**Kick-off memo: pneumatic articulated lifting manipulator for steel sheet**

Small sheet-metal shops still lift full sheets with two people. We want a floor-standing, hand-guided pneumatic arm with which one person takes a sheet off a flat stack, turns it upright and sets it on edge. We would build about 40 a year, each to order for a single customer.

- **Load:** 100 kg. Sheets are up to 2,440 x 1,220 x 4 mm, often oily, and are handled singly.
- **Heights:** pick flat sheets from 150 to 1,100 mm above the floor. Set them on their short edge on bases up to 400 mm high.
- **Area:** stations may lie anywhere round the foot, with the load carried at 1.0 to 2.1 m from its centre.
- **Handling:** no more than 60 N of hand force up or down, at up to 0.4 m/s. The arm must stay where it is let go.
- **Duty:** 150 sheets a shift, two shifts, indoors in dust and oil, with no greasing by the customer.
- **Site:** concrete floor 200 mm thick, a foot within 500 x 500 mm, 3.8 m of clear height, nothing hung from the roof. The machine weighs at most 450 kg.
- **Supply:** dry air at 6 bar and 900 l/min through a G1/2 coupling. There is no electricity at the station.
- **Safety:** EN 14238 and EN 13155. After a supply failure the sheet stays held for five minutes. One torn hose may not let the arm drop more than 150 mm. A hanging sheet can't be released.

Our cost should stay under EUR 14,000, for a price near EUR 28,000.

We cut, bend, machine, weld and paint in house. Suppliers nearby cast, forge, extrude, mould, cut gears, heat-treat and plate, and pneumatic parts come from stock.

**Design reasoning**

**What one sheet does to the machine**

The largest sheet weighs 93.5 kg, so I size for 100 kg, or 981 N. Held upright by one face, its centre lies 287 mm in front of the gripper's post. With the post 2.36 m out, that is 981 x 2.64 = 2,600 N m at the foot. I allow about 2,060 N m for the arm itself, so the foot sees 4.7 kN m in any direction.

A ballasted trolley would suit customers who move their machines. On a 500 mm foot it needs 4,700 / 0.25 = 18.8 kN of weight, four times the mass limit. So the column is anchored: a 150 x 6 tube, at 50 MPa, on a 400 mm plate with eight M16 resin anchors. The worst anchor pulls 4 x 4,700 / (8 x 0.345) = 6.8 kN.

**Reaching round the column**

One rigid arm would serve only a ring. Two members, 1,400 and 900 mm long, fold about an upright elbow. The post is 2,355 mm out with the arm level and 2,167 mm at 30 degrees up or down. Folded to its stop it comes in to about 680 mm.

Stations lie all round, so the slew axis has no stop. Its spindle is drilled through and carries a rotary union for the air.

**Lifting without tipping the sheet**

A rope balancer can't hold a load that hangs to one side. A carriage on a mast can, but it needs over a metre of cylinder stroke and long machined rails. A parallelogram keeps the elbow upright and multiplies a short stroke. Its links are 1,400 mm long with pins 125 mm apart, and swing 30 degrees each way.

The lower link runs on as a 370 mm tail, which the cylinder pulls down. I estimate 1,700 N m to balance the empty arm. The load adds 981 x 1.4 = 1,373, making 3,070 N m. The lower tube, 75 x 75 x 6, then bends at about 90 MPa, of which each sheet adds and removes 40. The upper link needs no tail and is 45 x 45 x 4; with the tail it would reach about 390 MPa, above S355's yield.

Folded sideways, the load twists the links by about 0.6 degrees when it hangs under the post, and 0.8 when the sheet faces outwards. Both links are therefore closed tubes.

**Sixty newtons at the hand**

The cylinder has a 180 mm bore and a 40 mm rod, so 24,190 mm2 pull. At 5 bar that gives 4,475 N m against 3,070. The linkage uses 370 of its 375 mm of stroke.

The trunnion is placed so that the cylinder's lever follows the arm's within 2 % from 30 degrees down to 27 up. With the pressure set midway, that leaves 2 % of 2,195 N, or 44 N, to the hand. Plain bushes on the four link pins would add about 65 N at a friction of 0.1, so the pins run in eight sealed spherical roller bearings. The slow trunnion and rod eye get PTFE-lined bushes. None needs grease.

A weighing valve keeps the pressure at which each sheet hung, so lighter sheets float too. But a full sheet weighed low and carried high meets both errors, 4 % or 88 N, until it is weighed afresh. At 0.4 m/s the cylinder takes about 680 l/min of free air.

**Three upright axes that stay put**

Slew, elbow and swivel each turn on a 42CrMo4 spindle in two tapered roller bearings, set by a locknut. Air opens a spring caliper on each. Twisted links and a leaning column make the outer arm drift with about 17 N m at worst, so the elbow and swivel calipers keep 20 N m of drag when open.

Elbow and swivel stop on polyurethane sleeves in steel jackets, rated at 1,400 N m each. Dowels carry that torque past the screws.

**Holding and turning an oily sheet**

Magnets may lift two thin sheets at once, so I use vacuum. Eight treaded 125 mm cups hold 400 N each in shear when oiled: 3,200 N, or 3.3 times the load. They stand on spring plungers with 20 mm of stroke, for stacks that aren't level. The beam is a closed tube and doubles as a 2.7 litre vacuum reserve.

The beam hinges at the foot of the post, and a standard cylinder turns it through 90 degrees. Upright, the load asks about 320 N m on a lever of 99 mm. An 80 mm bore gives 299 N m even at 6 bar; 100 mm gives 390 at 5 bar.

**When the air fails**

A spring-closed rod lock holds 12 kN against the 8.8 kN that the loaded arm asks at worst. A burst valve sits in the cylinder's port, with a blocking valve on it. Check valves in both tilt ports hold the beam. Two receivers, of 7 and 10 litres, keep ejector and whistle running. Release takes two shrouded buttons about 280 mm apart, which get air only when the cylinder is back at its empty pressure.

**Forty a year, to order**

At this volume patterns and dies don't pay, and the cost aim rules out making our own cylinders and valves. Frames are sawn tube and laser-cut plate, MIG-welded; bosses and housings are turned from thick tube. Weld shrinkage would spoil fits, so bearing seats are bored after welding, and the ones for tapered bearings also ground. The head is two 8 mm side plates dowelled and screwed to a 30 mm floor, so it opens for service. Covers are folded 1.5 and 2 mm sheet.

Cylinders, bearings, calipers, valves, ejector, cups and the 10 litre receiver are bought.

**Hoses, assembly and service**

Air climbs behind the column through the filter, enters it at 1,880 mm and passes up through the slew spindle to the head, whose far plate carries the lift valves under one cover. One 16 mm multi-tube runs on along the lower link and outer arm, with loops at each joint, to the logic box on the post. A coiled hose feeds the buttons.

The floor plate is anchored and plumbed with four jacking screws. Column, neck and head floor follow, then the far plate, cylinder and links. The near plate closes the head and brings both receivers. Elbow, outer arm, post and beam hang on in turn, and the tilt cylinder goes in last.

**Check against the brief**

- Load 100 kg: met by calculation under steady load; a proof load comes first. The lower link bends at 90 MPa of S355's 355, and the slew spindle at 4,700 N m / 26,000 mm3 = 180 MPa, against at least 500 for quenched and tempered 42CrMo4. The rod lock has 12 kN against 8.8, and the cups 3,200 N against 981.
- Flat pick from 150 to 1,100 mm: met. The cups reach from the floor to 1,288 mm.
- Upright on a 400 mm base: met, up to 473 mm.
- Radius 1.0 to 2.1 m, all round: met, with 2,167 mm at both ends of the lift.
- Hand force 60 N: missed at worst. At the brief's heights geometry leaves 44 N with the pressure set midway, but 88 N for a full sheet weighed low and carried high, and seal friction comes on top. In the top 3 degrees, above those heights, it grows to as much as 160 N. A cam on the lower link must trim the pressure to the lift angle.
- Speed 0.4 m/s: to be tested; the air supply suffices.
- Staying put: missed in the lift, which up to 88 N can set moving; letting go of the handle must close rod lock and calipers, yet leave the two-hand release working and a tripped overspeed valve tripped. Sideways to be tested; 20 N m of drag against 17 is close.
- Duty without greasing: to be tested in dust and oil. Fatigue at 300 sheets a day isn't shown; it must be calculated for the link welds and spindle shoulders before release.
- Floor 200 mm thick: not shown. The anchors are bonded 125 mm deep; the buyer must give the concrete's grade, and the group be calculated for it at 6.8 kN on the worst anchor.
- Foot 500 mm: met, with a 400 mm plate. The supply tube rises inside the 500 mm square, and two clips hold it to the column; loose, it would loop out to 457 mm from the centre, where someone trips.
- Height 3.8 m: met; the raised elbow reaches 3.40 m.
- Mass 450 kg: to be weighed. The pieces add up to 387 kg, without the hoses.
- Air only, 6 bar: met. The tilt cylinder asks the most, 5.1 bar; lift and ejector take 680 + 90 = 770 of the 900 l/min.
- Five minutes' hold: to be tested. The 7 litre receiver alone would last five minutes with a leak of only 0.2 l/min, and a second like it would raise that to 0.7. With the bought one of 10, the two hold 52 normal litres above 3 bar. Whistle and lowering take 11; with the other 41 the ejector draws off 4.5, so I estimate five minutes with up to 0.9 l/min. The beam's reserve isn't counted: taking up 1.6 litres would cost it about 60 of its 80 kPa, and the cups most of their grip.
- Torn hose, 150 mm: to be tested; I estimate 100.
- No release while hanging: to be tested on each machine. The valve logic bars it, but can't sense a sheet under about 3 kg, so there it is missed; feelers must also show that the sheet rests, one when it lies flat and one when it stands on edge.
- EN 14238 and EN 13155: not shown; the design must be checked against both, clause by clause, before release.
- Cost: not costed; parts and shop hours must first be priced against the EUR 14,000. Welded stock sections, laser-cut plate and catalogue pneumatics serve it.

Three weak spots remain. The largest sheet, upright, clears the outer arm by 60 mm when it is gripped at the right place; 50 mm higher it would clear by only 10, and 1 degree askew its corner would touch. Nothing holds the operator to that place, so a folding stop on the beam must fix it. Lying flat, the sheet reaches 1,100 mm behind the post, so the operator stands at its long side and reaches 360 mm in to the nearer grip. And if a full sheet is lost, the arm may jump by about 0.2 m before the overspeed valve locks it. An oil damper between the two links must check the jump, with a valve that leaves it free up to 0.4 m/s and throttles it above.

The model that follows doesn't have the cam, the valve logic for a handle let go, the resting feelers, the folding stop or the damper. Still to be worked out are the cam's profile, that logic, where the feelers touch and how they join the release, how the stop folds and passes an uneven stack, and the damper's size and mounts. Next:

1. Draw and test what guards against a dropped sheet and a moving arm; release waits for it.
2. Measure the hand force with a trial cam, also before release.

design.py (build123d, millimetres) builds the pieces and their assembly, and ends with product, the parts list, where each made piece names the folder of its shop programs. Its other words: bodies: what moves as one, the first standing still; joins: how the copies of a body hold; joints: a tree, each at 0 in the pose drawn; stops: copies that meet at the end of a range; loops: pins that close a linkage; cables: drawn only; order: each copy with the way it comes from, and how far; show: about six seconds of the product at work; stands: false if it is held, hung or bolted down; mounted: what a wall, door or bench holds; carries: the load of its use; yearly: how many are made in a year; spec: the ratings, loads, sizes and flows of such a product; drives: what moves each axis; tools: tool points with their payload. Part 1 of 5:

FILE: design.py
"""Column-mounted pneumatic manipulator with a tilting vacuum beam, for steel sheets of up to 100 kg."""

import math
from functools import cache
from typing import NamedTuple

from build123d import *


# ---------------------------------------------------------------- axes and pose
SLEW_POSE, LIFT_POSE, ELBOW_POSE, SWIVEL_POSE = 197, 11, 56, 102
LIFT_SWING, TILT_SWING = 30, 90
PIVOT_X, PIVOT_Z, LINK_GAP, LINK_L = 55, 2530, 125, 1400
ARM_L, POST_DROP = 900, 1430
PAYLOAD_KG, AIR_BAR = 100, 6

# ---------------------------------------------------------------- threads and fits
PITCH = {4: 0.7, 5: 0.8, 6: 1, 8: 1.25, 10: 1.5, 12: 1.75, 16: 2}
TAP_DRILL = {4: 3.3, 5: 4.2, 6: 5, 8: 6.8, 10: 8.5, 12: 10.2, 16: 14}
CLEAR = {4: 4.5, 5: 5.5, 6: 6.6, 8: 9, 10: 11, 12: 13.5, 16: 17.5}
SUNK_HEAD = 2.24  # ISO 10642 head, in thread diameters
G18, G14, G38, G12, G34 = (9.7, 0.907), (13.2, 1.337), (16.7, 1.337), (21, 1.814), (26.4, 1.814)  # ISO 228 pipe threads: diameter, pitch
PIPE_DRILL, PIPE_DEPTH = {G14: 11.8, G12: 19}, 16
SLIP, RUNNING, WELD_GAP = 0.02, 0.05, 0.4  # play on a diameter
BUSH_PRESS, BUSH_CLOSE = 0.06, 0.05  # how much a bush is over size, and how much its bore closes when it is pressed in
END_PLAY = 0.5  # at each end of a plain pivot
FIT_M5, FIT_N7 = 0.02, 0.03  # ISO 286 bearing seats: how much a shaft is over size, and a housing under
LEAD_IN, BREAK = 1, 0.5
VENT_D = 6

# ---------------------------------------------------------------- column
FLOOR_D, FLOOR_T, FLOOR_BORE = 400, 25, 180
ANCHOR_PCD, ANCHOR_HOLE, ANCHORS = 345, 18, 8
JACKS, JACK_L = 4, 30  # set screws between the anchors plumb the column before its plate is grouted
FOOT_D, FOOT_T, FOOT_PCD, FOOT_SCREWS = 290, 20, 245, 8
BOLT_START = 22.5
COLUMN_D, COLUMN_WALL, COLUMN_TOP, COLUMN_SOCKET = 150, 6, 2005, 10
GUSSET_W, GUSSET_H, GUSSET_T, GUSSET_LAND, GUSSETS = 62, 220, 10, 10, 4
FLANGE_D, FLANGE_T, FLANGE_PCD, FLANGE_SCREWS = 220, 20, 186, 4
NECK_PILOT = 126
SLEW_DISC_D, SLEW_DISC_T, SLEW_DISC_BORE = 200, 9, 90
SLEW_DISC_PCD, SLEW_DISC_SCREWS, NOTCH_W = 115, 6, 26  # the neck screws and their driver pass through notches in the disc
INLET, INLET_PIPE, INLET_BORE = (25, 1.5), (11, 118), 12  # the gland in the back of the column, and where the pipe through it starts and ends
UNION_D, UNION_NECK, UNION_L, UNION_PORT = 44, 14, 78, 53  # the rotary union hangs under the slew spindle
TEE_H, TEE_BRANCH = 52, 38
FILTER, FILTER_Z, FILTER_PLATE, FILTER_PITCH = (110, 56, 56), 980, (80, 60, 8), 56
SUPPLY_CLIP_Z = (330, 600)  # two clips hold the supply tube to the back of the column


# ---------------------------------------------------------------- the three upright axes
class Spindle(NamedTuple):
    """A flanged spindle in two opposed tapered roller bearings. Lengths run from the flange's seat toward the nut."""
    bearing: tuple  # ISO 355: bore, outside, width, width of the cup
    waist: float  # the housing's shoulders, to the bearing's abutment size Da
    undercut: float  # radius of the DIN 509 undercut behind the first cone, and of the cone's own corner
    nut: tuple  # ISO 2982 KM nut and MB washer: outside, thickness, pitch, washer thickness, tab width
    seal: tuple  # ISO 6194: shaft, width
    flange: tuple  # diameter, thickness
    bolts: tuple  # thread, circle, count, first angle
    spigot: tuple  # diameter, length
    hub: tuple  # diameter, end
    first: float  # back of the first cone
    span: float  # from bearing to bearing
    housing: tuple  # diameter, start; it ends with the last bearing, so that nut and washer stand free

    @property
    def last(self):
        return self.first + self.span + self.bearing[2]

    @property
    def end(self):
        return self.last + self.nut[1] + 5


class Caliper(NamedTuple):
    """A spring thruster closes the pads through a wedge. Radii run from the disc's axis, heights from the caliper's foot."""
    disc: tuple  # diameter, thickness, height of its nearer face
    nose: float
    throat: float
    body: tuple  # length, width, height
    back: float  # how far the body's top falls away behind the throat
    thruster: tuple  # diameter, how far it stands out of the body, and the height of its axis
    screws: tuple  # thread, radius, offset to each side, grip


SLEW = Spindle((65, 100, 23, 17.5), 91, 1.5, (85, 12, 2, 1.5, 8), (75, 10), (160, 20), (12, 130, 6, 0), (50, 5), (100, 48), 78, 164, (130, 65))
FOLD = Spindle((60, 95, 23, 17.5), 86, 1.5, (80, 11, 2, 1.5, 8), (70, 10), (110, 15), (10, 92, 6, 30), (25, 5), (72, 27), 47, 135, (115, 34))
SWIVEL = Spindle((40, 68, 19, 14.5), 61, 1, (58, 9, 1.5, 1.25, 6), (48, 8), (100, 12), (8, 84, 4, 0), (25, 16), (52, 30), 50, 72, (90, 39))
UNDERCUT_DEPTH, TAB_SLOT_DEPTH = 0.3, 3
CAP_H, CAP_T, CAP_RIM, CAP_SPIGOT, CAP_SPIGOT_WALL, CAP_SCREWS = 22, 4, 1.5, 3, 2.5, 3
DISC_D, DISC_T, PAD_GAP = 130, 11, 0.5  # the discs are ground on both faces
FOLD_SHIFT = 10  # the elbow's disc is larger than the swivel's, and its brake seat stands further out
TOOTH_H, FOLD_TOOTH_W, SWIVEL_TOOTH_W = 32, 14, 20  # the stop tooth on the two brake discs of the outer arm, and its width at the neck
TOOTH_EASE = 1  # how much larger in radius the tooth's hollow flanks are than the buffer's jacket
# Each stop is rated at 1400 N m, 14 kN on 1260 mm2 of polyurethane; the rated sheet's knock at 0.5 m/s, 16 J, gives about 900 N m
STOP_D, STOP_FOOT_D, STOP_R, STOP_EAR_R, PAD_STOP_AT = 30, 25, 100, 30, -40
JACKET_D, JACKET_WALL, STOP_BUFFER_L, STOP_BUFFER_GRIP = 60, 5, 42, 0.6  # a steel jacket spreads the tooth's blow over the buffer's length
STOP_COLLAR, STOP_CAP, JACKET_LIP, STOP_THREAD_L = (40, 2), (54, 5), 1, 14  # the buffer lies between a collar and a cap, each diameter and thickness
KEY_DOWEL_D, FOLD_DOWEL_L, SWIVEL_DOWEL_L = 10, 45, 28  # dowels carry the stops' torque past the screws, at 194 and 117 MPa of shear
FOLD_DOWELS, SWIVEL_DOWELS = (92, 2, 60), (76, 4, 45)  # circle, count, first angle
FLANGE_DOWEL_DEPTH = 9
PAD_PLATE, PAD_T, PAD_LAND, PAD_SCREW_X, PAD_SCREW_Y, PAD_TO_DISC = 20, 19, 50, 110, 12, 28  # the caliper's land is milled in the welded arm
CALIPER_X, CALIPER_Y, CALIPER_BLOCK = -142, 20, (45, 70, 24)
# The arm calipers are low at the back, so that the elbow's passes under the raised link
ARM_CALIPER = Caliper((DISC_D, DISC_T, PAD_TO_DISC), 52, 100, (70, 44, 52), 14, (48, 43, 13), (8, PAD_SCREW_X, PAD_SCREW_Y, 30))
HEAD_CALIPER = Caliper((SLEW_DISC_D, SLEW_DISC_T, SLEW.housing[1] - SLEW_DISC_T - CALIPER_BLOCK[2]), 80, 105, (112, 70, 74), 0, (68, 8, 37),
                       (10, -CALIPER_X, CALIPER_Y, 45))

# ---------------------------------------------------------------- head
HEAD_W, PLATE_T = 230, 8
HEAD_FRONT, HEAD_REAR, HEAD_BOTTOM, HEAD_TOP = 105, -450, 2210, 2825
KNEE_X, BROW, BROW_R, REAR_R, HEEL = -125, 27, 45, 70, 42
DECK_Z, DECK_T, DECK_FRONT, DECK_REAR = 2215, 30, 103, -175
DECK_SCREW_PITCH, DECK_SCREW_DEPTH = 80, 36
DOWEL_D, DOWEL_L, DOWEL_X = 12, 28, (-145, 40)  # alone, the four dowels bear the overturning moment at 110 MPa
SPACER_D, SPACER_INSET, BROW_SPACER, REAR_SPACER_Z, FRONT_SPACER = 20, 40, 85, (2360, 2725), (50, 2410)
COVER_T, COVER_R = 2, 2
FRONT_TOP, FRONT_FLANGE, LINK_SLOT, HOSE_SLOT = 2680, 20, (105, 2440), (24, 2360)
HOOD_BROW_L, TAB_W, TAB_H, TAB_RELIEF, HOOD_GAP = 218, 40, 55, 4, 0.5
TANK_D, TANK_WALL, TANK_X, TANK_GAP, TANK_Z = 140, 4, -155, 8, (2246, 2802)
TANK_END_T, TANK_END_RIM, TANK_FOOT_W, TANK_SCREW_PITCH = 15, 5, 90, 60
TANK_PORT_Z, PORT_D, PORT_L, PORT_HOLE = (2310, 2370), 25, 28, 36
# The bought 10 litre receiver stands between the other one and the screws of the rear spacers
SPARE_D, SPARE_L, SPARE_X, SPARE_GAP, SPARE_FOOT, SPARE_FOOT_Z = 160, 555, -315.5, 14, (90, 20), (2400, 2700)
VALVE_BOX, VALVE_BOX_AT, VALVE_BOX_T, VALVE_BOX_CHAMFER, STANDOFF_INSET = (330, 440, 110), (-145, 2475), 1.5, 45, 20  # on the far side
LOUVRE, LOUVRES, LOUVRE_PITCH, LOUVRE_AT = (30, 6), 4, 28, 110
HOSE_HOLE_D = 36
# Each valve: centre on the far plate, and width, height and depth of its body
VALVES = {"manifold": ((-230, 2365), (120, 24, 32)), "empty": ((-265, 2440), (44, 44, 85)), "loaded": ((-215, 2505), (44, 44, 85)),
          "selector": ((-228, 2600), (100, 26, 32)), "relay": ((-128, 2570), (66, 66, 90)), "weighing": ((-112, 2375), (56, 90, 45)),
          "set-down": ((-40, 2530), (30, 40, 26)), "delay": ((-15, 2470), (30, 36, 35)), "brake": ((-24, 2390), (50, 70, 40)),
          "overspeed": ((-110, 2278), (48, 30, 36)), "proving": ((-56, 2590), (40, 40, 26))}
# The fittings in the backs of six valves reach into the head: each hole's place from the valve's centre, and its diameter
VALVE_HOLES = {"manifold": ((40, 0), 20), "weighing": ((0, -25), 24), "delay": ((0, 0), 14), "brake": ((0, 0), 46), "overspeed": ((0, 0), 26),
               "proving": ((0, 0), 14)}
VALVE_EAR, VALVE_EAR_T, PORT_HEIGHT, NIPPLE_L = 7, 4, 18, 8

# ---------------------------------------------------------------- lift
LOWER_SECTION, UPPER_SECTION = (75, 75, 6, 9), (45, 45, 4, 6)  # width, height, wall, corner radius
LINK_BEARING, BEARING_LANDS = (30, 62, 25), (18.5, 27)  # sealed spherical roller bearing BS2-2206-2RS
BOSS_D, UPPER_BOSS_D, BOSS_BORE, HEAD_BOSS_L, ELBOW_BOSS_L = 85, 75, 45, 224, 135
RING_D, RING_T, SLEEVE_BORE, SLEEVE_COLLAR = 36, 3, 30.2, (44.5, 30)  # a sleeve's collar centres it in the boss until the pin comes
PIN_CAP_D, PIN_CAP_T, PIN_SHORT, PIN_THREAD = 42, 8, 0.5, 23  # a link pin is short, so that its caps clamp rings, sleeve and bearings together
TAIL_L, TAIL_RISE, TAIL_T, TAIL_ROOT_R, TAIL_END_R, TAIL_PIN_D = 370, 8.5, 10, 55, 28, 25
TAIL_NOSE, TAIL_NOSE_R = 160, 14  # the tail plates run on along the link and take the bending off its end weld
TRUNNION, TRUNNION_D = (-325, 2244), 25  # the cylinder's lever follows the arm's within 2 % from 30 degrees down to 27 up
# ISO 3547 bushes, lined with PTFE, need no grease inside the head: 18 and 7 MPa, where they bear 140 in a rocking joint
LINED_D, TRUNNION_BUSH_L, TRUNNION_FLANGE, TRUNNION_SHOULDER_D, EYE_RING_D = 28, 11.5, (35, 1.5), 31, 32
EAR_PIN, EAR_PIN_D, EAR_PIN_THREAD = (-338, 2335), 25, 16
EAR_T, EAR_W, EAR_END, EAR_R, EAR_SCREW_PITCH = 12, 76, 28, 20, 28
BALANCE_BORE, BALANCE_STROKE, BALANCE_ROD, BALANCE_THREAD = 180, 375, 40, (36, 2, 36)
BALANCE_CAP, BALANCE_CAP_T, BALANCE_TIE, BALANCE_PISTON = 200, 32, 162, 65
BALANCE_PORT_X, BALANCE_PORT_D, BREATHER_D, BLOCK_MOUTH_H, BLOCK_PILOT_H = 76, 19, 28, 20, 44
BREATHER_ORIFICE, SPEED_TAP_D, SPEED_MOUTH_H = 12, 4, 12  # the orifice makes 25 mbar under the piston when the post moves at 0.7 m/s
BURST_VALVE, BURST_TAP_H = (32, 34), 9  # across flats and length; its tap is on the cylinder's side of the poppet
SAFETY_VALVE, SAFETY_Y, SAFETY_OUT = (22, 140), 60, 16  # it hangs behind the front cap: diameter and length, offset to the near side, and out from the cap
LOCK_SIDE, LOCK_H, LOCK_GRIP, LOCK_PITCH, QUICK_EXHAUST = 110, 66, 56, 84, (17, 14)
EYE_D, EYE_W, EYE_L, EYE_BORE_DEPTH, EYE_SCREW_Z = 56, 50, 66, 44, -48
CLIP_X, ARM_CLIP_X, JUNCTION, JUNCTION_X, JUNCTION_PITCH = (400, 700, 1000), (260,), (56, 50, 24), 520, 30

# ---------------------------------------------------------------- elbow and outer arm
CHEEK_T, CHEEK_DROP = 12, 105  # raised and folded, the link clears the caliper by 12 and the buffer by 6
SOLE = (110, 185, 19)
ARM_SECTION = (60, 60, 6, 9)
ARM_GUSSET, ARM_GUSSET_Y = (150, 45, 6), 15  # length, depth and thickness of the two gussets under the arm's root

# ---------------------------------------------------------------- post; heights are above the tilt axis
POST_SECTION, POST_END = (60, 60, 5, 8), 45
POST_FLANGE_T = 15
FORK_T, FORK_W, FORK_H, FORK_R, TILT_PIN_D = 10, 36, 100, 32, 25
HUB_D, LUG_T, LUG_H, LUG_Y = 45, 10, 68, 6
CLEVIS, CLEVIS_PIN_D, CLEVIS_HUB_D, CLEVIS_BUSH_D, CLEVIS_W = (-120, 640), 20, 40, 26, 110
CLEVIS_LUG_H, CLEVIS_LUG_R, CLEVIS_LUG_FLAT = 76, 30, 15  # the lugs are cut flat under the pin, clear of the clevis's throat
BUSH_D = 32
# DIN 1850 bushes: bore, outside, length, and the flange's diameter and thickness
PIVOT_BUSH, CLEVIS_BUSH = (TILT_PIN_D, BUSH_D, 20, 39, 3.5), (CLEVIS_PIN_D, CLEVIS_BUSH_D, 20, 32, 3)
TILT_BORE, TILT_STROKE, TILT_ROD = 100, 225, 25
TILT_CAP, TILT_CAP_T, TILT_TIE, TILT_NECK, TILT_THROAT, TILT_BODY = 110, 36, 89, 41, 27, 363  # ISO 15552, with the MP2 clevis
FLOW_MOUTH_H, FLOW_PILOT_H = 16, 30
ROD_END_L, ROD_END_W = 77, 25  # ISO 8139, M20x1.5
CRANK, CRANK_H, CRANK_T, CRANK_RING_D = (-95, -120), 46, 10, 28
BUFFER_Z, BUFFER = 120, (30, 30, 15)  # the stop screw for the upright beam
HANDLE_D, HANDLE_WALL, HANDLE_R, HANDLE_Z = 25, 2, 50, 135
HANDLE_HALF, HANDLE_REACH, GRIP_L, GRIP_DROP = 250, 240, 135, 52
STALK_Z, STALK_X, STALK_RUN, STALK_TURN, STALK_SLANT, STALK_END = 215, -10, 75, 45, 130, -20
PANEL_T, PANEL_TAB, PANEL_PITCH, PANEL_Z, PANEL_BRIDGE = 6, (66, 115), 78, -42, 26
STATION, STATION_SHIFT, STATION_SCREWS = (44, 105, 36), -10, [(-15, 42), (17, -46)]
BUTTON_D, BUTTON_H, BUTTON_PITCH, SHROUD = 22, 8, 32, (34, 26, 14)  # a release button lies deep in a shroud: outside, bore, height
HANDLE_STATION, HANDLE_STATION_Y, HANDLE_STATION_SCREWS, STATION_PLATE = (115, 44, 36), -115, [(-18, 17), (13, -17)], (120, 50, 6)
RELEASE_X, GAUGE_X, GAUGE_D, GAUGE_H, GAUGE_TICKS = -38, 36, 40, 28, 11
BOX, BOX_Z, BOX_WALL, BOX_FOOT, LID_T = (120, 190, 110), 1070, 3, 8, 12
BOX_SCREW_PITCH, LOGIC_BLOCK = 90, (90, 110, 45)
REGULATOR, REGULATOR_AT, REGULATOR_PITCH, REGULATOR_KNOB = (30, 56, 28), (-27, -10), 44, (22, 18)  # it sits on the tilt valve's rod-side port
EJECTOR, EJECTOR_Z, EJECTOR_PITCH = (36, 90, 35), 828, 60
AIR_SAVER = (22, 16)  # the vacuum-operated valve on the ejector's far side
TRIMMER, TRIMMER_Z, TRIMMER_PITCH = (32, 44, 34), 759, 34
WHISTLE, WHISTLE_Y, WHISTLE_Z, WHISTLE_PORT_H = (20, 38), -12, 895, 25
STOP_BUTTON, STOP_BUTTON_Z, STOP_BUTTON_PITCH = (36, 70, 30), 20, 56  # behind the button panel

# ---------------------------------------------------------------- beam
BEAM_SECTION, BEAM_X, BEAM_L, END_CAP_T = (50, 50, 4, 7), 100, 1580, 3
BEAM_PLUG_T, BEAM_PLUG_PLAY, END_STOP_D, END_STOP_T = 20, 0.2, 64, 6  # a slack cross bar can't slide off the beam
SLIDER_SECTION, SLIDER_L, CLAMP_PITCH = (60, 60, 4.5, 8), 80, 40
CLAMP_L, CLAMP_BITE = 20, 0.04  # two set screws, pulled up with 10 N m, hold each cross bar against 2 kN
BAR_SECTION, BAR_L, BAR_Z = (40, 40, 3, 5), 800, (745, 205, -380, -745)
CUP_D, CUP_H, CUP_PLATE_H, CUP_Y, STEM_TAIL = 125, 30, 14, 360, 26
TREAD_R, TREAD_W, TREAD_CHANNELS = (14, 25, 36), 5, 8  # the tread drains the oil from under the cup
STEM, SLIM_STEM = (20, 1.5, 21), (16, 1.5, 14)  # spring plungers: thread, pitch, and the barrel's diameter in view
STEM_THREAD_L, STEM_BACK = 22, 14  # how far the barrel's thread stands out of the bar, in front and behind; two nuts set it
PLUNGER_D, PLUNGER_STROKE, PLUNGER_HEX, PLUNGER_BORE = 10, 20, (17, 8), 4  # the stroke takes up 7 mm of the post's lean and 8 of the stack's
PLUNGER_COLLAR_D = 14  # it passes through the nuts
FEELER, FEELER_Y, FEELER_PIN, FEELER_PORT_H = (22, 76), 150, (8, 14, 6), 30  # body: diameter, length; pin: diameter, and its tip's diameter and length
FEELER_SHANK_D, FEELER_HOLE_D, FEELER_STUD_L = 16, 16.5, 12  # its shank passes through the cross bar's front wall
MANIFOLD, MANIFOLD_PITCH, MANIFOLD_PORT_D, OUTLET_Z = (40, 150, 24), 120, 10, (45, 15, -15, -45)
MANIFOLD_PAD_T, O_RING, O_GROOVE = 12, (14, 2.5), (3.3, 1.9)  # ISO 3601 ring: bore, cord; its groove: width, depth
CHECK_Z, CHECK_L, SWITCH, SWITCH_NECK = -50, 24, (30, 70, 28), 6
SHEET, SHEET_X, SHEET_Z = (2440, 1220, 4), 285, 120  # the sheet is gripped so that its top edge passes 60 mm under the outer arm

# ---------------------------------------------------------------- hoses
HOSE_D, FEED_D, SIGNAL_D, TUBE_D, PILOT_D, THIN_D = 16, 12, 10, 8, 6, 4
COIL_R, COIL_PITCH, COIL_TURNS, COIL_TOP = 48, 112, 4, 724
CLIP_OUT, CLIP_Z, TUBE_X = 10.5, -17, 60  # the hose in its clips; the cups' tubes beside the beam


def sin(angle):
    return math.sin(math.radians(angle))


def cos(angle):
    return math.cos(math.radians(angle))


def tan(angle):
    return math.tan(math.radians(angle))


def polar(radius, angle):
    return radius * cos(angle), radius * sin(angle)


def balance_span(lift):
    """From the trunnion to the tail pin with the arm raised by lift, as (x, z)."""
    back, up = polar(TAIL_L, TAIL_RISE - lift)
    return PIVOT_X - back - TRUNNION[0], PIVOT_Z + up - TRUNNION[1]


def tilt_span(tilt):
    """From the clevis to the crank pin with the beam tipped by tilt, as (x, z)."""
    x, z = CRANK
    return x * cos(tilt) + z * sin(tilt) - CLEVIS[0], z * cos(tilt) - x * sin(tilt) - CLEVIS[1]


def seat_x(diameter, across, wall):
    """How far from a round boss's axis lies the flat on which a square-sawn tube bears, as wide as the tube is inside."""
    return round(2 * math.sqrt((diameter / 2) ** 2 - (across / 2 - wall) ** 2)) / 2


def stop_swing(tooth_w, stop):
    """How far an axis turns each way until the buffer at stop meets the tooth."""
    return 180 - math.degrees(math.asin((tooth_w + JACKET_D) / 2 / math.hypot(*stop)))


# ---------------------------------------------------------------- sizes that follow from those above
COLUMN_FOOT = FLOOR_T + FOOT_T - COLUMN_SOCKET
COLUMN_L = COLUMN_TOP - FLANGE_T + COLUMN_SOCKET - COLUMN_FOOT
NECK_TOP = DECK_Z - SLEW.housing[1]
INLET_Z = DECK_Z - SLEW.end - UNION_PORT
NECK_SHOULDER = DECK_Z - COLUMN_TOP - FLANGE_T
HEAD_SIDE = HEAD_W / 2 + PLATE_T
DECK_SCREWS = [(k * DECK_SCREW_PITCH, DECK_Z + DECK_T / 2) for k in (-1, 0, 1)]
DOWELS = [(x, DECK_Z + DECK_T / 2) for x in DOWEL_X]
LINK_PINS = [(PIVOT_X, PIVOT_Z), (PIVOT_X, PIVOT_Z + LINK_GAP)]
SPACERS = [FRONT_SPACER, (KNEE_X + BROW_SPACER * cos(BROW) - SPACER_INSET * sin(BROW), HEAD_TOP - BROW_SPACER * sin(BROW) - SPACER_INSET * cos(BROW)),
           *[(HEAD_REAR + SPACER_INSET, z) for z in REAR_SPACER_Z]]
SPACER_L = HEAD_W - 2 * COVER_T
TANK_Y = HEAD_SIDE + TANK_GAP + TANK_D / 2
TANK_L = TANK_Z[1] - TANK_Z[0] - 2 * TANK_END_T
SPARE_REACH, SPARE_BASE = SPARE_D / 2 + SPARE_GAP, TANK_Z[1] - SPARE_L
TANK_SCREWS = [(x + k * TANK_SCREW_PITCH / 2, z)
               for x, heights in ((TANK_X, (TANK_Z[0] + TANK_END_T / 2, TANK_Z[1] - TANK_END_T / 2)), (SPARE_X, SPARE_FOOT_Z)) for z in heights for k in (-1, 1)]
VALVE_SCREWS = [(x + k * (size[0] / 2 + VALVE_EAR), z) for (x, z), size in VALVES.values() for k in (-1, 1)]
STANDOFFS = [(i * (VALVE_BOX[0] / 2 - VALVE_BOX_CHAMFER - STANDOFF_INSET), k * (VALVE_BOX[1] / 2 - STANDOFF_INSET)) for i in (-1, 1) for k in (-1, 1)]
EAR_L = math.dist(TRUNNION, EAR_PIN)
EAR_ANGLE = math.degrees(math.atan2(EAR_PIN[1] - TRUNNION[1], EAR_PIN[0] - TRUNNION[0]))
JOURNAL_L = (HEAD_W - BALANCE_CAP) / 2 - END_PLAY
BALANCE_FACE, BALANCE_TOP = BALANCE_CAP_T / 2, -BALANCE_CAP_T / 2
BALANCE_BOTTOM = BALANCE_TOP - BALANCE_STROKE - BALANCE_PISTON
BALANCE_MID = sum(math.hypot(*balance_span(k * LIFT_SWING)) for k in (-1, 1)) / 2
BALANCE_ROD_L = BALANCE_MID - BALANCE_BOTTOM - BALANCE_STROKE / 2
TRUNNION_SHOULDER_Y = HEAD_W / 2 - EAR_T - TRUNNION_FLANGE[1] - END_PLAY
EYE_RING_L = (LOWER_SECTION[0] - EYE_W) / 2 - END_PLAY
ELBOW_W = ELBOW_BOSS_L + 2 * RING_T
COLLAR_Y = ELBOW_W / 2 + CHEEK_T + END_PLAY
SEAT_Z = ARM_SECTION[1] / 2 + PAD_T + PAD_TO_DISC  # from the outer arm's centre line to each brake disc
FOLD_SEAT = SEAT_Z + DISC_T + FOLD.flange[1]
ARM_DROP = CHEEK_DROP + SOLE[2] + FOLD_SEAT
ARM_ROOT_X, ARM_ROOT_H = seat_x(FOLD.housing[0], ARM_SECTION[0], ARM_SECTION[2]), ARM_SECTION[1] + ARM_GUSSET[1]
POST_TOP = POST_DROP - SEAT_Z - DISC_T - POST_FLANGE_T
PAD_STOP = polar(STOP_R, PAD_STOP_AT)
FOLD_STOP = (PAD_STOP[0] + FOLD_SHIFT, PAD_STOP[1])
STOP_SHOULDER = PAD_PLATE - PAD_T + STOP_COLLAR[1]
STOP_TOP = STOP_SHOULDER + STOP_BUFFER_L
POST_FACE, BEAM_FACE = POST_SECTION[0] / 2, BEAM_SECTION[0] / 2
HUB_L, CLEVIS_HUB_L = [2 * (POST_FACE - END_PLAY - bush[-1]) for bush in (PIVOT_BUSH, CLEVIS_BUSH)]
TILT_ROD_L = math.hypot(*tilt_span(TILT_SWING)) - TILT_NECK - TILT_CAP_T
BOX_RIM, LID_SCREWS = BOX_FOOT + BOX[2] - LID_T, [(i * (BOX[0] / 2 - 8), k * (BOX[1] / 2 - 8)) for i in (-1, 1) for k in (-1, 1)]
STALK_KNEE = (STALK_X - STALK_SLANT * sin(STALK_TURN), -POST_FACE - STALK_RUN - STALK_SLANT * cos(STALK_TURN))
SLIDER_X = BEAM_X + BEAM_FACE - (SLIDER_SECTION[0] / 2 - SLIDER_SECTION[2])
BAR_X = SLIDER_X + SLIDER_SECTION[0] / 2 + BAR_SECTION[0] / 2
STEM_L = SHEET_X - CUP_H - BAR_X - BAR_SECTION[0] / 2
FEELER_SEAT = BAR_SECTION[2] - BAR_SECTION[0]
BARREL_END = STEM_L - PLUNGER_HEX[1] - PLUNGER_STROKE
LOW = (Align.CENTER, Align.CENTER, Align.MIN)
HIGH = (Align.CENTER, Align.CENTER, Align.MAX)


# ---------------------------------------------------------------- sketches and features that many pieces share
def facing(origin, way):
    """A place whose z axis points the given way."""
    return Location(Plane(origin, z_dir=way))


def outline(corners, plane=Plane.XY, edge=fillet):
    """A sketch through corners (u, v), or (u, v, size) where the corner is rounded."""
    with BuildSketch(plane) as sketch:
        Polygon(*[corner[:2] for corner in corners], align=None)
        for corner in corners:
            if len(corner) > 2:
                edge(sketch.vertices().sort_by_distance(corner[:2])[0], corner[2])
    return sketch.sketch


def half_section(corners):
    """Half the section of a turned piece: corners (radius, z), or (radius, z, size) where it is chamfered."""
    return outline(corners, Plane.XZ, chamfer)


def tube_section(section, plane=Plane.XY):
    width, height, wall, radius = section
    with BuildSketch(plane) as sketch:
        RectangleRounded(width, height, radius)
        RectangleRounded(width - 2 * wall, height - 2 * wall, radius - wall, mode=Mode.SUBTRACT)
    return sketch.sketch


def hexagon(across, plane=Plane.XY):
    with BuildSketch(plane) as sketch:
        RegularPolygon(across / 2, 6, major_radius=False)
    return sketch.sketch


def lever(big_r, small_r, length):
    """Two circles joined by their tangents, the larger at the origin and the smaller on +x."""
    lean = math.degrees(math.acos((big_r - small_r) / length))
    (ax, ay), (bx, by) = polar(big_r, lean), polar(small_r, lean)
    with BuildSketch() as sketch:
        with BuildLine():
            ThreePointArc((ax, ay), (-big_r, 0), (ax, -ay))
            Line((ax, -ay), (length + bx, -by))
            ThreePointArc((length + bx, -by), (length + small_r, 0), (length + bx, by))
            Line((length + bx, by), (ax, ay))
        make_face()
    return sketch.sketch


def lug(radius, length, root):
    """An eye at the origin whose flanks run on to a straight root, length away on +x."""
    lean = math.degrees(math.atan2(root / 2, length) + math.acos(radius / math.hypot(length, root / 2)))
    x, y = polar(radius, lean)
    with BuildSketch() as sketch:
        with BuildLine():
            ThreePointArc((x, y), (-radius, 0), (x, -y))
            Polyline((x, -y), (length, -root / 2), (length, root / 2), (x, y))
        make_face()
    return sketch.sketch


def toothed_disc(diameter, tooth_w, angle, stop):
    """A brake disc whose tooth is hollowed on both flanks for the buffer that stands at stop."""
    reach = math.hypot(*stop)
    half = 180 - stop_swing(tooth_w, stop) + math.degrees(TOOTH_EASE / reach)
    with BuildSketch() as sketch:
        Polygon((0, 0), polar(diameter, angle - half), polar(diameter, angle + half), align=None)
        Circle(diameter / 2 + TOOTH_H, mode=Mode.INTERSECT)
        with Locations(polar(reach, angle - half), polar(reach, angle + half)):
            Circle(JACKET_D / 2 + TOOTH_EASE, mode=Mode.SUBTRACT)
        Circle(diameter / 2)
    return sketch.sketch


def on_circle(circle, count, start):
    return [polar(circle / 2, start + k * 360 / count) for k in range(count)]


def bolt_circle(spindle):
    return on_circle(*spindle.bolts[1:])


def cap_circle(spindle):
    return [polar((spindle.housing[0] + spindle.bearing[1]) / 4, 60 + k * 360 / CAP_SCREWS) for k in range(CAP_SCREWS)]


class TappedHole(BasePartObject):
    """A blind metric thread, with its tapping hole three pitches deeper."""

    def __init__(self, size, depth):
        hole = Solid.make_cylinder(size / 2, depth, Plane.YX) + Solid.make_cylinder(TAP_DRILL[size] / 2, depth + 3 * PITCH[size], Plane.YX)
        super().__init__(Part(hole.solids()), mode=Mode.SUBTRACT)


class SunkHole(CounterSinkHole):
    """A clearance hole for an ISO 10642 screw."""

    def __init__(self, size):
        super().__init__(CLEAR[size] / 2, SUNK_HEAD * size / 2, counter_sink_angle=90)


class TubeSeat(BasePartObject):
    """The flat for a tube's end, milled across the +x side of a boss or housing."""

    def __init__(self, diameter, across, along, wall):
        seat = Solid.make_box(diameter, diameter, along + WELD_GAP, Plane((seat_x(diameter, across, wall), -diameter / 2, -(along + WELD_GAP) / 2)))
        super().__init__(Part([seat]), mode=Mode.SUBTRACT)


# ================================================================ made pieces: column
def make_floor_plate():
    with BuildPart() as part:
        Cylinder(FLOOR_D / 2, FLOOR_T, align=LOW)
        Hole(FLOOR_BORE / 2)
        with PolarLocations(ANCHOR_PCD / 2, ANCHORS):
            Hole(ANCHOR_HOLE / 2)
        with PolarLocations(FOOT_PCD / 2, FOOT_SCREWS, BOLT_START):
            Hole(16 / 2)
        with PolarLocations(ANCHOR_PCD / 2, JACKS, BOLT_START):
            Hole(16 / 2)
    return part.part


def make_foot_flange():
    with BuildPart() as part:
        Cylinder(FOOT_D / 2, FOOT_T, align=LOW)
        Hole((COLUMN_D + WELD_GAP) / 2)
        with PolarLocations(FOOT_PCD / 2, FOOT_SCREWS, BOLT_START):
            Hole(CLEAR[16] / 2)
    return part.part


def make_column():
    with BuildPart() as part:
        Cylinder(COLUMN_D / 2, COLUMN_L, align=LOW)
        Hole(COLUMN_D / 2 - COLUMN_WALL)
        with Locations(facing((0, COLUMN_D / 2, INLET_Z - COLUMN_FOOT), (0, 1, 0))):
            Hole(INLET[0] / 2, 2 * COLUMN_WALL)
        with Locations(*[facing((0, COLUMN_D / 2, z - COLUMN_FOOT), (0, 1, 0)) for z in SUPPLY_CLIP_Z]):
            Hole(5 / 2, 2 * COLUMN_WALL)
    return part.part


@cache
def make_gusset():
    with BuildPart() as part:
        extrude(outline([(GUSSET_LAND, 0), (GUSSET_W, 0), (GUSSET_W, GUSSET_LAND), (GUSSET_LAND / 2, GUSSET_H), (0, GUSSET_H), (0, GUSSET_LAND)]), GUSSET_T)
    return part.part


def make_top_flange():
    socket, pilot = (COLUMN_D + WELD_GAP) / 2, NECK_PILOT / 2 + 0.1
    with BuildPart() as part:
        revolve(half_section([(socket, 0, LEAD_IN), (FLANGE_D / 2, 0, LEAD_IN), (FLANGE_D / 2, FLANGE_T, LEAD_IN), (pilot, FLANGE_T, LEAD_IN),
                              (pilot, COLUMN_SOCKET), (socket, COLUMN_SOCKET)]))
        with PolarLocations(FLANGE_PCD / 2, FLANGE_SCREWS, BOLT_START):
            Hole(16 / 2)
    return part.part


def make_neck_flange():
    bore = NECK_PILOT / 2 + 0.1
    with BuildPart() as part:
        revolve(half_section([(bore, 0, LEAD_IN), (FLANGE_D / 2, 0, LEAD_IN), (FLANGE_D / 2, FLANGE_T, LEAD_IN), (bore, FLANGE_T, BREAK)]))
        with PolarLocations(FLANGE_PCD / 2, FLANGE_SCREWS, BOLT_START):
            Hole(CLEAR[16] / 2)
    return part.part


def make_filter_plate():
    with BuildPart() as part:
        with BuildSketch():
            RectangleRounded(*FILTER_PLATE[:2], 6)
        extrude(amount=FILTER_PLATE[2])
        with GridLocations(FILTER_PITCH, 0, 2, 1):
            Hole(6 / 2)
    return part.part


# ================================================================ made pieces: the upright axes
def relief_w(spindle):
    return 4.15 if spindle.nut[2] == 2 else 3.15


def spindle_piece(spindle, hole_d, bore_d=0):
    r, width, pitch = spindle.bearing[0] / 2, spindle.bearing[2], spindle.nut[2]
    (flange_d, flange_t), (hub_d, hub_end), land = spindle.flange, spindle.hub, spindle.seal[0] / 2
    spigot, foot, bore = (spindle.spigot[0] - RUNNING) / 2, -spindle.spigot[1], bore_d / 2
    free, seat = spindle.first + width + 2, spindle.last - width - 2
    groove, root, ground = spindle.last - BREAK, r - pitch, r + FIT_M5 / 2
    neck = ground - UNDERCUT_DEPTH + spindle.undercut
    with BuildPart() as part:
        revolve(half_section([
            (bore, foot), (spigot, foot, LEAD_IN), (spigot, 0), (flange_d / 2, 0, LEAD_IN), (flange_d / 2, flange_t, LEAD_IN),
            (hub_d / 2, flange_t), (hub_d / 2, hub_end, BREAK), (land, hub_end), (land, spindle.first, LEAD_IN), (neck, spindle.first),
            (neck, spindle.first + spindle.undercut), (ground, spindle.first + spindle.undercut),
            (ground, free), (r - BREAK, free + 2), (r - BREAK, seat - 2), (ground, seat),  # eased between the two cone seats
            (ground, groove - relief_w(spindle)), (root, groove - relief_w(spindle)), (root, groove), (r, groove),  # thread relief
            (r, spindle.end, pitch), (bore, spindle.end)]))
        with Locations((0, 0, spindle.first + spindle.undercut)):
            Torus(neck, spindle.undercut, mode=Mode.SUBTRACT)
        with Locations(*bolt_circle(spindle)):
            Hole(hole_d / 2)
        with BuildSketch(Plane.YZ.offset(r - TAB_SLOT_DEPTH)):  # slot for the tab of the lock washer
            with Locations((0, spindle.end)):
                SlotCenterToCenter(2 * (spindle.end - groove), spindle.nut[4], 90)
        extrude(amount=TAB_SLOT_DEPTH, mode=Mode.SUBTRACT)
    return part.part


def make_slew_spindle():
    """Its bore is the air way from the rotary union to the head, with a G1/2 thread at each end."""
    with BuildPart() as part:
        add(spindle_piece(SLEW, SLEW.bolts[0], PIPE_DRILL[G12]))
        with Locations(facing((0, 0, -SLEW.spigot[1]), (0, 0, -1)), facing((0, 0, SLEW.end), (0, 0, 1))):
            Hole(G12[0] / 2, PIPE_DEPTH)
    return part.part


def make_elbow_spindle():
    with BuildPart() as part:
        add(spindle_piece(FOLD, CLEAR[FOLD.bolts[0]]))
        with Locations(*[(x, -y) for x, y in on_circle(*FOLD_DOWELS)]):  # it hangs upside down
            Hole((KEY_DOWEL_D + SLIP) / 2)
    return part.part


def make_swivel_spindle():
    with BuildPart() as part:
        add(spindle_piece(SWIVEL, SWIVEL.bolts[0]))
        with Locations(*on_circle(*SWIVEL_DOWELS)):
            Hole((KEY_DOWEL_D + SLIP) / 2)
    return part.part


def housing_bore(spindle):
    """The inside of a housing, from the nut's end back to the seal's."""
    seat, waist, width = (spindle.bearing[1] - FIT_N7) / 2, spindle.waist / 2, spindle.bearing[2]
    return [(seat, spindle.last, LEAD_IN), (seat, spindle.last - width), (waist, spindle.last - width), (waist, spindle.first + width),
            (seat, spindle.first + width), (seat, spindle.housing[1], LEAD_IN)]


def make_neck():
    diameter, start = SLEW.housing
    with BuildPart() as part:
        revolve(half_section([(diameter / 2, start, LEAD_IN), (diameter / 2, NECK_SHOULDER), (NECK_PILOT / 2, NECK_SHOULDER),
                              (NECK_PILOT / 2, SLEW.last, LEAD_IN), *housing_bore(SLEW)]))
        with Locations(Plane.YX.offset(-start)), PolarLocations(SLEW_DISC_PCD / 2, SLEW_DISC_SCREWS, 30):
            TappedHole(6, 14)
    return part.part


def housing_piece(spindle, seat_z, seat_h):
    (diameter, start), (width, _, wall, _) = spindle.housing, ARM_SECTION
    with BuildPart() as part:
        revolve(half_section([(diameter / 2, start, LEAD_IN), (diameter / 2, spindle.last, BREAK), *housing_bore(spindle)]))
        with Locations(*[(x, y, spindle.last) for x, y in cap_circle(spindle)]):
            TappedHole(4, 10)
        with Locations((0, 0, seat_z)):
            TubeSeat(diameter, width, seat_h, wall)
    return part.part


def make_elbow_housing():
    return housing_piece(FOLD, FOLD_SEAT + ARM_GUSSET[1] / 2, ARM_ROOT_H)


def make_swivel_housing():
    return housing_piece(SWIVEL, SEAT_Z, ARM_SECTION[1])


def cap_piece(spindle):
    """A cup over the locknut; z = 0 is where it bears on the housing."""
    rim, spigot, bore = spindle.housing[0] / 2 + CAP_RIM, spindle.bearing[1] / 2 - 0.1, spindle.bearing[1] / 2 - CAP_SPIGOT_WALL
    with BuildPart() as part:
        revolve(half_section([(0, CAP_H - CAP_T), (bore, CAP_H - CAP_T), (bore, -CAP_SPIGOT), (spigot, -CAP_SPIGOT, BREAK), (spigot, 0), (rim, 0, BREAK),
                              (rim, CAP_H, LEAD_IN), (0, CAP_H)]))
        with Locations(*[(x, y, CAP_H) for x, y in cap_circle(spindle)]):
            SunkHole(4)
    return part.part


def make_elbow_cap():
    return cap_piece(FOLD)


def make_swivel_cap():
    return cap_piece(SWIVEL)


def make_slew_disc():
    with BuildPart() as part:
        Cylinder(SLEW_DISC_D / 2, SLEW_DISC_T, align=LOW)
        Hole(SLEW_DISC_BORE / 2)
        with Locations((0, 0, SLEW_DISC_T)), PolarLocations(SLEW_DISC_PCD / 2, SLEW_DISC_SCREWS):
            SunkHole(6)
        with BuildSketch():
            with PolarLocations(FLANGE_PCD / 2 + NOTCH_W / 2, FLANGE_SCREWS, BOLT_START):
                SlotCenterToCenter(NOTCH_W, NOTCH_W)
        extrude(amount=SLEW_DISC_T, mode=Mode.SUBTRACT)
    return part.part


def make_elbow_disc():
    with BuildPart() as part:
        extrude(toothed_disc(DISC_D + 2 * FOLD_SHIFT, FOLD_TOOTH_W, math.degrees(math.atan2(FOLD_STOP[1], FOLD_STOP[0])) + 180, FOLD_STOP), DISC_T)
        Hole((FOLD.hub[0] + WELD_GAP) / 2)
        with Locations(*on_circle(*FOLD_DOWELS)):
            Hole((KEY_DOWEL_D + SLIP) / 2)
        with Locations(*bolt_circle(FOLD)):
            Hole(FOLD.bolts[0] / 2)
    return part.part


def make_swivel_disc():
    """Its tooth stops the post each way before the hose behind the post reaches the outer arm."""
    with BuildPart() as part:
        extrude(toothed_disc(DISC_D, SWIVEL_TOOTH_W, 180 - PAD_STOP_AT, PAD_STOP), DISC_T)
        Hole(SWIVEL.spigot[0] / 2)
        with Locations(*on_circle(*SWIVEL_DOWELS)):
            Hole((KEY_DOWEL_D + SLIP) / 2)
        with Locations(*bolt_circle(SWIVEL)):
            Hole(CLEAR[SWIVEL.bolts[0]] / 2)
    return part.part


@cache
def make_arm_stop():
    """Welded into the brake seat; z = 0 is level with the caliper's land. It carries the buffer that meets the disc's tooth."""
    r, foot, collar, face = STOP_D / 2, STOP_FOOT_D / 2, STOP_COLLAR[0] / 2, PAD_PLATE - PAD_T
    with BuildPart() as part:
        revolve(half_section([(0, -PAD_T), (foot, -PAD_T, LEAD_IN), (foot, face), (collar, face), (collar, STOP_SHOULDER), (r, STOP_SHOULDER),
                              (r, STOP_TOP, LEAD_IN), (0, STOP_TOP)]))
        with Locations((0, 0, STOP_TOP)):
            TappedHole(6, STOP_THREAD_L)
    return part.part


@cache
def make_buffer_jacket():
    """It is shorter than the buffer, so that it moves free of the cap."""
    return ring_piece(JACKET_D, JACKET_D - 2 * JACKET_WALL, STOP_BUFFER_L - 2 * JACKET_LIP)


@cache
def make_buffer_cap():
    """It reaches over the jacket's bore, and keeps buffer and jacket on the stop."""
    with BuildPart() as part:
        Cylinder(STOP_CAP[0] / 2, STOP_CAP[1], align=LOW)
        with Locations((0, 0, STOP_CAP[1])):
            SunkHole(6)
    return part.part


@cache
def make_brake_seat():
    """Seat for a caliper and a stop pin, welded on the outer arm; the origin is the centre of the caliper's arc."""
    (x, y), r, start, half = PAD_STOP, STOP_EAR_R, ARM_CALIPER.nose, ARM_CALIPER.body[1] / 2
    end = start + ARM_CALIPER.body[0] - 1
    with BuildPart() as part:
        extrude(outline([(x - r, y + 16, 8), (x - r, y - r, r - 1), (x + r, y - r, r - 1), (x + r, y + 16, 8), (end, -half - 6, 8), (end, half, 4), (start, half, 4),
                         (start, -14, 6)]), PAD_PLATE)
        with Locations((0, 0, PAD_T)):
            Box(4 * end, PAD_LAND, PAD_PLATE, align=LOW, mode=Mode.SUBTRACT)
        with Locations((PAD_SCREW_X, 0)), GridLocations(0, 2 * PAD_SCREW_Y, 1, 2):
            Hole(8 / 2)
        with Locations(PAD_STOP):
            Hole((STOP_FOOT_D + WELD_GAP) / 2)
    return part.part


def make_caliper_block():
    with BuildPart() as part:
        with BuildSketch():
            RectangleRounded(*CALIPER_BLOCK[:2], 5)
        extrude(amount=CALIPER_BLOCK[2])
        with GridLocations(0, 2 * CALIPER_Y, 1, 2):
            Hole(CLEAR[10] / 2)
    return part.part


# ================================================================ made pieces: head
def make_deck():
    """The floor of the head; the origin is on the slew axis, in the underside."""
    with BuildPart() as part:
        with Locations(((DECK_FRONT + DECK_REAR) / 2, 0)):
            Box(DECK_FRONT - DECK_REAR, HEAD_W, DECK_T, align=LOW)
        Hole(SLEW.spigot[0] / 2)
        with Locations(*bolt_circle(SLEW)):
            Hole(CLEAR[SLEW.bolts[0]] / 2)
        with Locations((CALIPER_X, CALIPER_Y), (CALIPER_X, -CALIPER_Y)):
            Hole(10 / 2)
        for side in (-1, 1):
            with Locations(*[facing((x, side * HEAD_W / 2, z - DECK_Z), (0, side, 0)) for x, z in DECK_SCREWS]):
                TappedHole(16, DECK_SCREW_DEPTH)
            with Locations(*[facing((x, side * HEAD_W / 2, z - DECK_Z), (0, side, 0)) for x, z in DOWELS]):
                Hole((DOWEL_D - SLIP) / 2, DOWEL_L - PLATE_T + 3)
    return part.part


def side_plate():
    """What both side plates share. x runs forward from the slew axis, y up from the floor."""
    with BuildPart() as part:
        extrude(outline([(HEAD_FRONT, HEAD_BOTTOM, 5), (HEAD_FRONT, HEAD_TOP - (HEAD_FRONT - KNEE_X) * tan(BROW), BROW_R), (KNEE_X, HEAD_TOP, COVER_R + COVER_T),
                         (HEAD_REAR, HEAD_TOP, REAR_R), (HEAD_REAR, HEAD_BOTTOM + HEEL, 20), (HEAD_REAR + HEEL, HEAD_BOTTOM, 20)]), PLATE_T)
        for places, diameter in ((LINK_PINS, LINK_BEARING[0]), ([EAR_PIN], EAR_PIN_D), (DECK_SCREWS, CLEAR[16]), (DOWELS, DOWEL_D + SLIP), (SPACERS, CLEAR[10])):
            with Locations(*places):
                Hole(diameter / 2)
        with Locations(Pos(*TRUNNION) * Rot(0, 0, EAR_ANGLE) * Pos(EAR_L / 2, 0)), GridLocations(0, EAR_SCREW_PITCH, 1, 2):
            Hole(10 / 2)
    return part.part


def make_near_plate():
    with BuildPart() as part:
        add(side_plate())
        with Locations(*TANK_SCREWS):
            Hole(CLEAR[8] / 2)
        with Locations(*[(TANK_X, z) for z in TANK_PORT_Z]):
            Hole(PORT_HOLE / 2)
    return part.part


def make_far_plate():
    with BuildPart() as part:
        add(side_plate())
        with Locations(*VALVE_SCREWS):
            Hole(5 / 2)
        with Locations(VALVE_BOX_AT), Locations(*STANDOFFS):
            Hole(6 / 2)
        for name, (at, diameter) in VALVE_HOLES.items():
            with Locations(VALVES[name][0]), Locations(at):
                Hole(diameter / 2)
    return part.part


def tapped_rod(diameter, length):
    """A pin or spacer with an M10 thread in each end."""
    with BuildPart() as part:
        Cylinder(diameter / 2, length)
        chamfer(part.edges().filter_by(GeomType.CIRCLE), LEAD_IN)
        with Locations(facing((0, 0, length / 2), (0, 0, 1)), facing((0, 0, -length / 2), (0, 0, -1))):
            TappedHole(10, PIN_THREAD)
    return part.part


@cache
def make_spacer():
    return tapped_rod(SPACER_D, SPACER_L)


def make_front_cover():
    """A channel that stands on the deck: x runs up it, z inward from its outer face."""
    height, half, deep = FRONT_TOP - DECK_Z - DECK_T, HEAD_W / 2, DECK_FRONT - FRONT_SPACER[0] + FRONT_FLANGE
    eye = FRONT_SPACER[1] - DECK_Z - DECK_T
    inner, outer = half - COVER_T, COVER_R + COVER_T
    with BuildPart() as part:
        extrude(outline([(-half, 0, outer), (half, 0, outer), (half, deep), (inner, deep), (inner, COVER_T, COVER_R), (-inner, COVER_T, COVER_R),
                         (-inner, deep), (-half, deep)], Plane.YZ), height)
        extrude(outline([(eye + 2 * FRONT_FLANGE, FRONT_FLANGE), (height, FRONT_FLANGE), (height, deep), (eye + FRONT_FLANGE, deep)], Plane.XZ),
                half, both=True, mode=Mode.SUBTRACT)  # the flanges are cut back beside the link bosses
        with Locations(facing((eye, 0, deep - FRONT_FLANGE), (0, 1, 0))):
            Hole(CLEAR[10] / 2, half)
        (link_w, link_x), (hose_w, hose_x) = [(w / 2, z - DECK_Z - DECK_T) for w, z in (LINK_SLOT, HOSE_SLOT)]
        extrude(outline([(height, link_w), (link_x, link_w, 8), (link_x, hose_w, 5), (hose_x, hose_w), (hose_x, -hose_w), (link_x, -hose_w, 5),
                         (link_x, -link_w, 8), (height, -link_w)]), COVER_T, mode=Mode.SUBTRACT)
        with Locations((hose_x, 0)):
            Hole(HOSE_HOLE_D / 2)  # a keyhole for the grommet, so that the cover comes off with the hose in place
    return part.part


def hood_tab():
    """A pair of tabs, folded in from the hood's edges: x runs along the hood, z inward from its outer face."""
    half, foot = HEAD_W / 2, HEAD_W / 2 - COVER_R - 2 * COVER_T
    with BuildPart() as part:
        extrude(outline([(foot, 0), (half, 0, COVER_R + COVER_T), (half, TAB_H), (half - COVER_T, TAB_H), (half - COVER_T, COVER_T, COVER_R),
                         (foot, COVER_T)], Plane.YZ), TAB_W / 2, both=True)
        with Locations(facing((0, half, SPACER_INSET), (0, 1, 0))):
            Hole(CLEAR[10] / 2)
        mirror(about=Plane.XZ)
    return part.part

def make_hood():
    """Brow, top and back of the head in one strip; the origin is at the knee between brow and top."""
    back, bottom, t = HEAD_REAR - KNEE_X, REAR_SPACER_Z[0] - TAB_W - HEAD_TOP, COVER_T
    lip = polar(HOOD_BROW_L, -BROW)
    tabs = [Plane((BROW_SPACER * cos(BROW), 0, -BROW_SPACER * sin(BROW)), (cos(BROW), 0, -sin(BROW)), (-sin(BROW), 0, -cos(BROW))),
            *[Plane((back, 0, z - HEAD_TOP), (0, 0, 1), (1, 0, 0)) for z in REAR_SPACER_Z]]
    with BuildPart() as part:
        extrude(outline([lip, (0, 0, COVER_R + t), (back, 0, REAR_R), (back, bottom), (back + t, bottom), (back + t, -t, REAR_R - t),
                         (-t * tan(BROW / 2), -t, COVER_R), (lip[0] - t * sin(BROW), lip[1] - t * cos(BROW))], Plane.XZ), HEAD_W / 2 - HOOD_GAP, both=True)
        with Locations(*tabs):
            with GridLocations(0, HEAD_W, 1, 2):
                Box(TAB_W + 2 * TAB_RELIEF, 2 * (COVER_R + 2 * t), 3 * t, mode=Mode.SUBTRACT)
            add(hood_tab())
    return part.part


def make_valve_cover():
    """A channel with chamfered corners and two ends folded in; z runs inward from its outer face."""
    (width, height, depth), t, corner = VALVE_BOX, VALVE_BOX_T, VALVE_BOX_CHAMFER
    side, face, inset, end = width / 2, width / 2 - corner, t * tan(45 / 2), height / 2 - 2 * t
    half = [(face, 0, 2 * t), (side, corner, 2 * t), (side, depth), (side - t, depth), (side - t, corner + inset, t), (face - inset, t, t)]
    flap = [(face - 2 * t, 2 * t), (side, corner + 4 * t), (side, depth)]
    with BuildPart() as part:
        extrude(outline(half + [(-x, *rest) for x, *rest in reversed(half)], Plane.XZ), end, both=True)
        extrude(outline([(end - t, 0), (height / 2, 0, 2 * t), (height / 2, 3 * t), (end + t, 3 * t), (end + t, t, t), (end - t, t)], Plane.YZ), flap[0][0], both=True)
        extrude(outline(flap + [(-x, z) for x, z in reversed(flap)], Plane.XZ.offset(-height / 2)), t, dir=(0, -1, 0))
        mirror(about=Plane.XZ)
        with Locations(*STANDOFFS):
            Hole(CLEAR[6] / 2)
        with BuildSketch(Plane.YZ.offset(-side)):  # exhaust slots
            with Locations((LOUVRE_AT, (corner + depth) / 2)), GridLocations(LOUVRE_PITCH, 0, LOUVRES, 1):
                SlotOverall(*LOUVRE, 90)
        extrude(amount=t, mode=Mode.SUBTRACT)
    return part.part


def make_receiver_shell():
    with BuildPart() as part:
        Cylinder(TANK_D / 2, TANK_L, align=LOW)
        Hole(TANK_D / 2 - TANK_WALL)
        with Locations(*[facing((0, -TANK_D / 2, z - TANK_Z[0] - TANK_END_T), (0, -1, 0)) for z in TANK_PORT_Z]):
            Hole(PORT_D / 2, 2 * TANK_WALL)
    return part.part


def make_receiver_top():
    """Closes the shell, and reaches across to the side plate with a straight foot."""
    reach = TANK_D / 2 + TANK_GAP
    with BuildPart() as part:
        extrude(lug(TANK_D / 2 + TANK_END_RIM, reach, TANK_FOOT_W), TANK_END_T)
        Hole(G14[0] / 2)  # G1/4 port: in the top for the second receiver, in the bottom for the drain
        with Locations(*[facing((reach, k * TANK_SCREW_PITCH / 2, TANK_END_T / 2), (1, 0, 0)) for k in (-1, 1)]):
            TappedHole(8, 14)
    return part.part


def make_receiver_bottom():
    return make_receiver_top()


@cache
def make_port_socket():
    """A G1/4 socket, welded into the receiver."""
    r, bore = PORT_D / 2 - 0.1, G14[0] / 2
    with BuildPart() as part:
        revolve(half_section([(bore, 0), (r, 0, LEAD_IN), (r, PORT_L, BREAK), (bore, PORT_L)]))
    return part.part


# ================================================================ made pieces: lift
def link_tube(section, boss_d):
    start = seat_x(boss_d, *section[1:3])
    with BuildPart() as part:
        extrude(tube_section(section, Plane.YZ.offset(start)), LINK_L - 2 * start)
        with Locations(facing((LINK_L / 2, 0, -section[1] / 2), (0, 0, -1))):
            Hole(VENT_D / 2, section[2] + 2)
    return part.part


def make_lower_tube():
    with BuildPart() as part:
        add(link_tube(LOWER_SECTION, BOSS_D))
        with Locations(*[facing((x, -LOWER_SECTION[0] / 2, 0), (0, -1, 0)) for x in CLIP_X]):
            Hole(5 / 2, LOWER_SECTION[2] + 2)
    return part.part


def make_upper_tube():
    return link_tube(UPPER_SECTION, UPPER_BOSS_D)


def boss_piece(diameter, length, section):
    seat, end, width = (LINK_BEARING[1] - FIT_N7) / 2, length / 2, LINK_BEARING[2]
    with BuildPart() as part:
        revolve(half_section([(diameter / 2, -end, BREAK), (diameter / 2, end, BREAK), (seat, end, LEAD_IN), (seat, end - width), (BOSS_BORE / 2, end - width),
                              (BOSS_BORE / 2, width - end), (seat, width - end), (seat, -end, LEAD_IN)]))
        TubeSeat(diameter, section[1], section[0], section[2])
    return part.part


def make_lower_head_boss():
    return boss_piece(BOSS_D, HEAD_BOSS_L, LOWER_SECTION)


def make_upper_head_boss():
    return boss_piece(UPPER_BOSS_D, HEAD_BOSS_L, UPPER_SECTION)


def make_lower_elbow_boss():
    return boss_piece(BOSS_D, ELBOW_BOSS_L, LOWER_SECTION)


def make_upper_elbow_boss():
    return boss_piece(UPPER_BOSS_D, ELBOW_BOSS_L, UPPER_SECTION)


def ring_piece(outside, bore, length):
    with BuildPart() as part:
        Cylinder(outside / 2, length)
        Hole(bore / 2)
        chamfer(part.edges().filter_by(GeomType.CIRCLE), BREAK)
    return part.part


def sleeve_piece(boss_l):
    end, bore, r, collar, half = boss_l / 2 - LINK_BEARING[2], SLEEVE_BORE / 2, RING_D / 2, SLEEVE_COLLAR[0] / 2, SLEEVE_COLLAR[1] / 2
    with BuildPart() as part:
        revolve(half_section([(bore, -end, BREAK), (r, -end, BREAK), (r, -half), (collar, -half, LEAD_IN), (collar, half, LEAD_IN), (r, half), (r, end, BREAK),
                              (bore, end, BREAK)]))
    return part.part


@cache
def make_head_sleeve():
    return sleeve_piece(HEAD_BOSS_L)


@cache
def make_elbow_sleeve():
    return sleeve_piece(ELBOW_BOSS_L)


@cache
def make_thrust_ring():
    return ring_piece(RING_D, SLEEVE_BORE, RING_T)


@cache
def make_head_pin():
    return tapped_rod(LINK_BEARING[0] - SLIP, 2 * HEAD_SIDE - PIN_SHORT)


@cache
def make_elbow_pin():
    return tapped_rod(LINK_BEARING[0] - SLIP, 2 * COLLAR_Y - PIN_SHORT)


def floating_pin(bore, fork):
    """Longer than its fork is wide, so that its caps seat on the pin and leave the fork unbent."""
    return tapped_rod(bore - RUNNING, fork + 2 * END_PLAY)


def make_tail_pin():
    return floating_pin(TAIL_PIN_D, LOWER_SECTION[0] + 2 * TAIL_T)


@cache
def make_pin_cap():
    with BuildPart() as part:
        Cylinder(PIN_CAP_D / 2, PIN_CAP_T, align=LOW)
        chamfer(part.edges().sort_by(Axis.Z)[-1], LEAD_IN)
        with Locations((0, 0, PIN_CAP_T)):
            SunkHole(10)
    return part.part
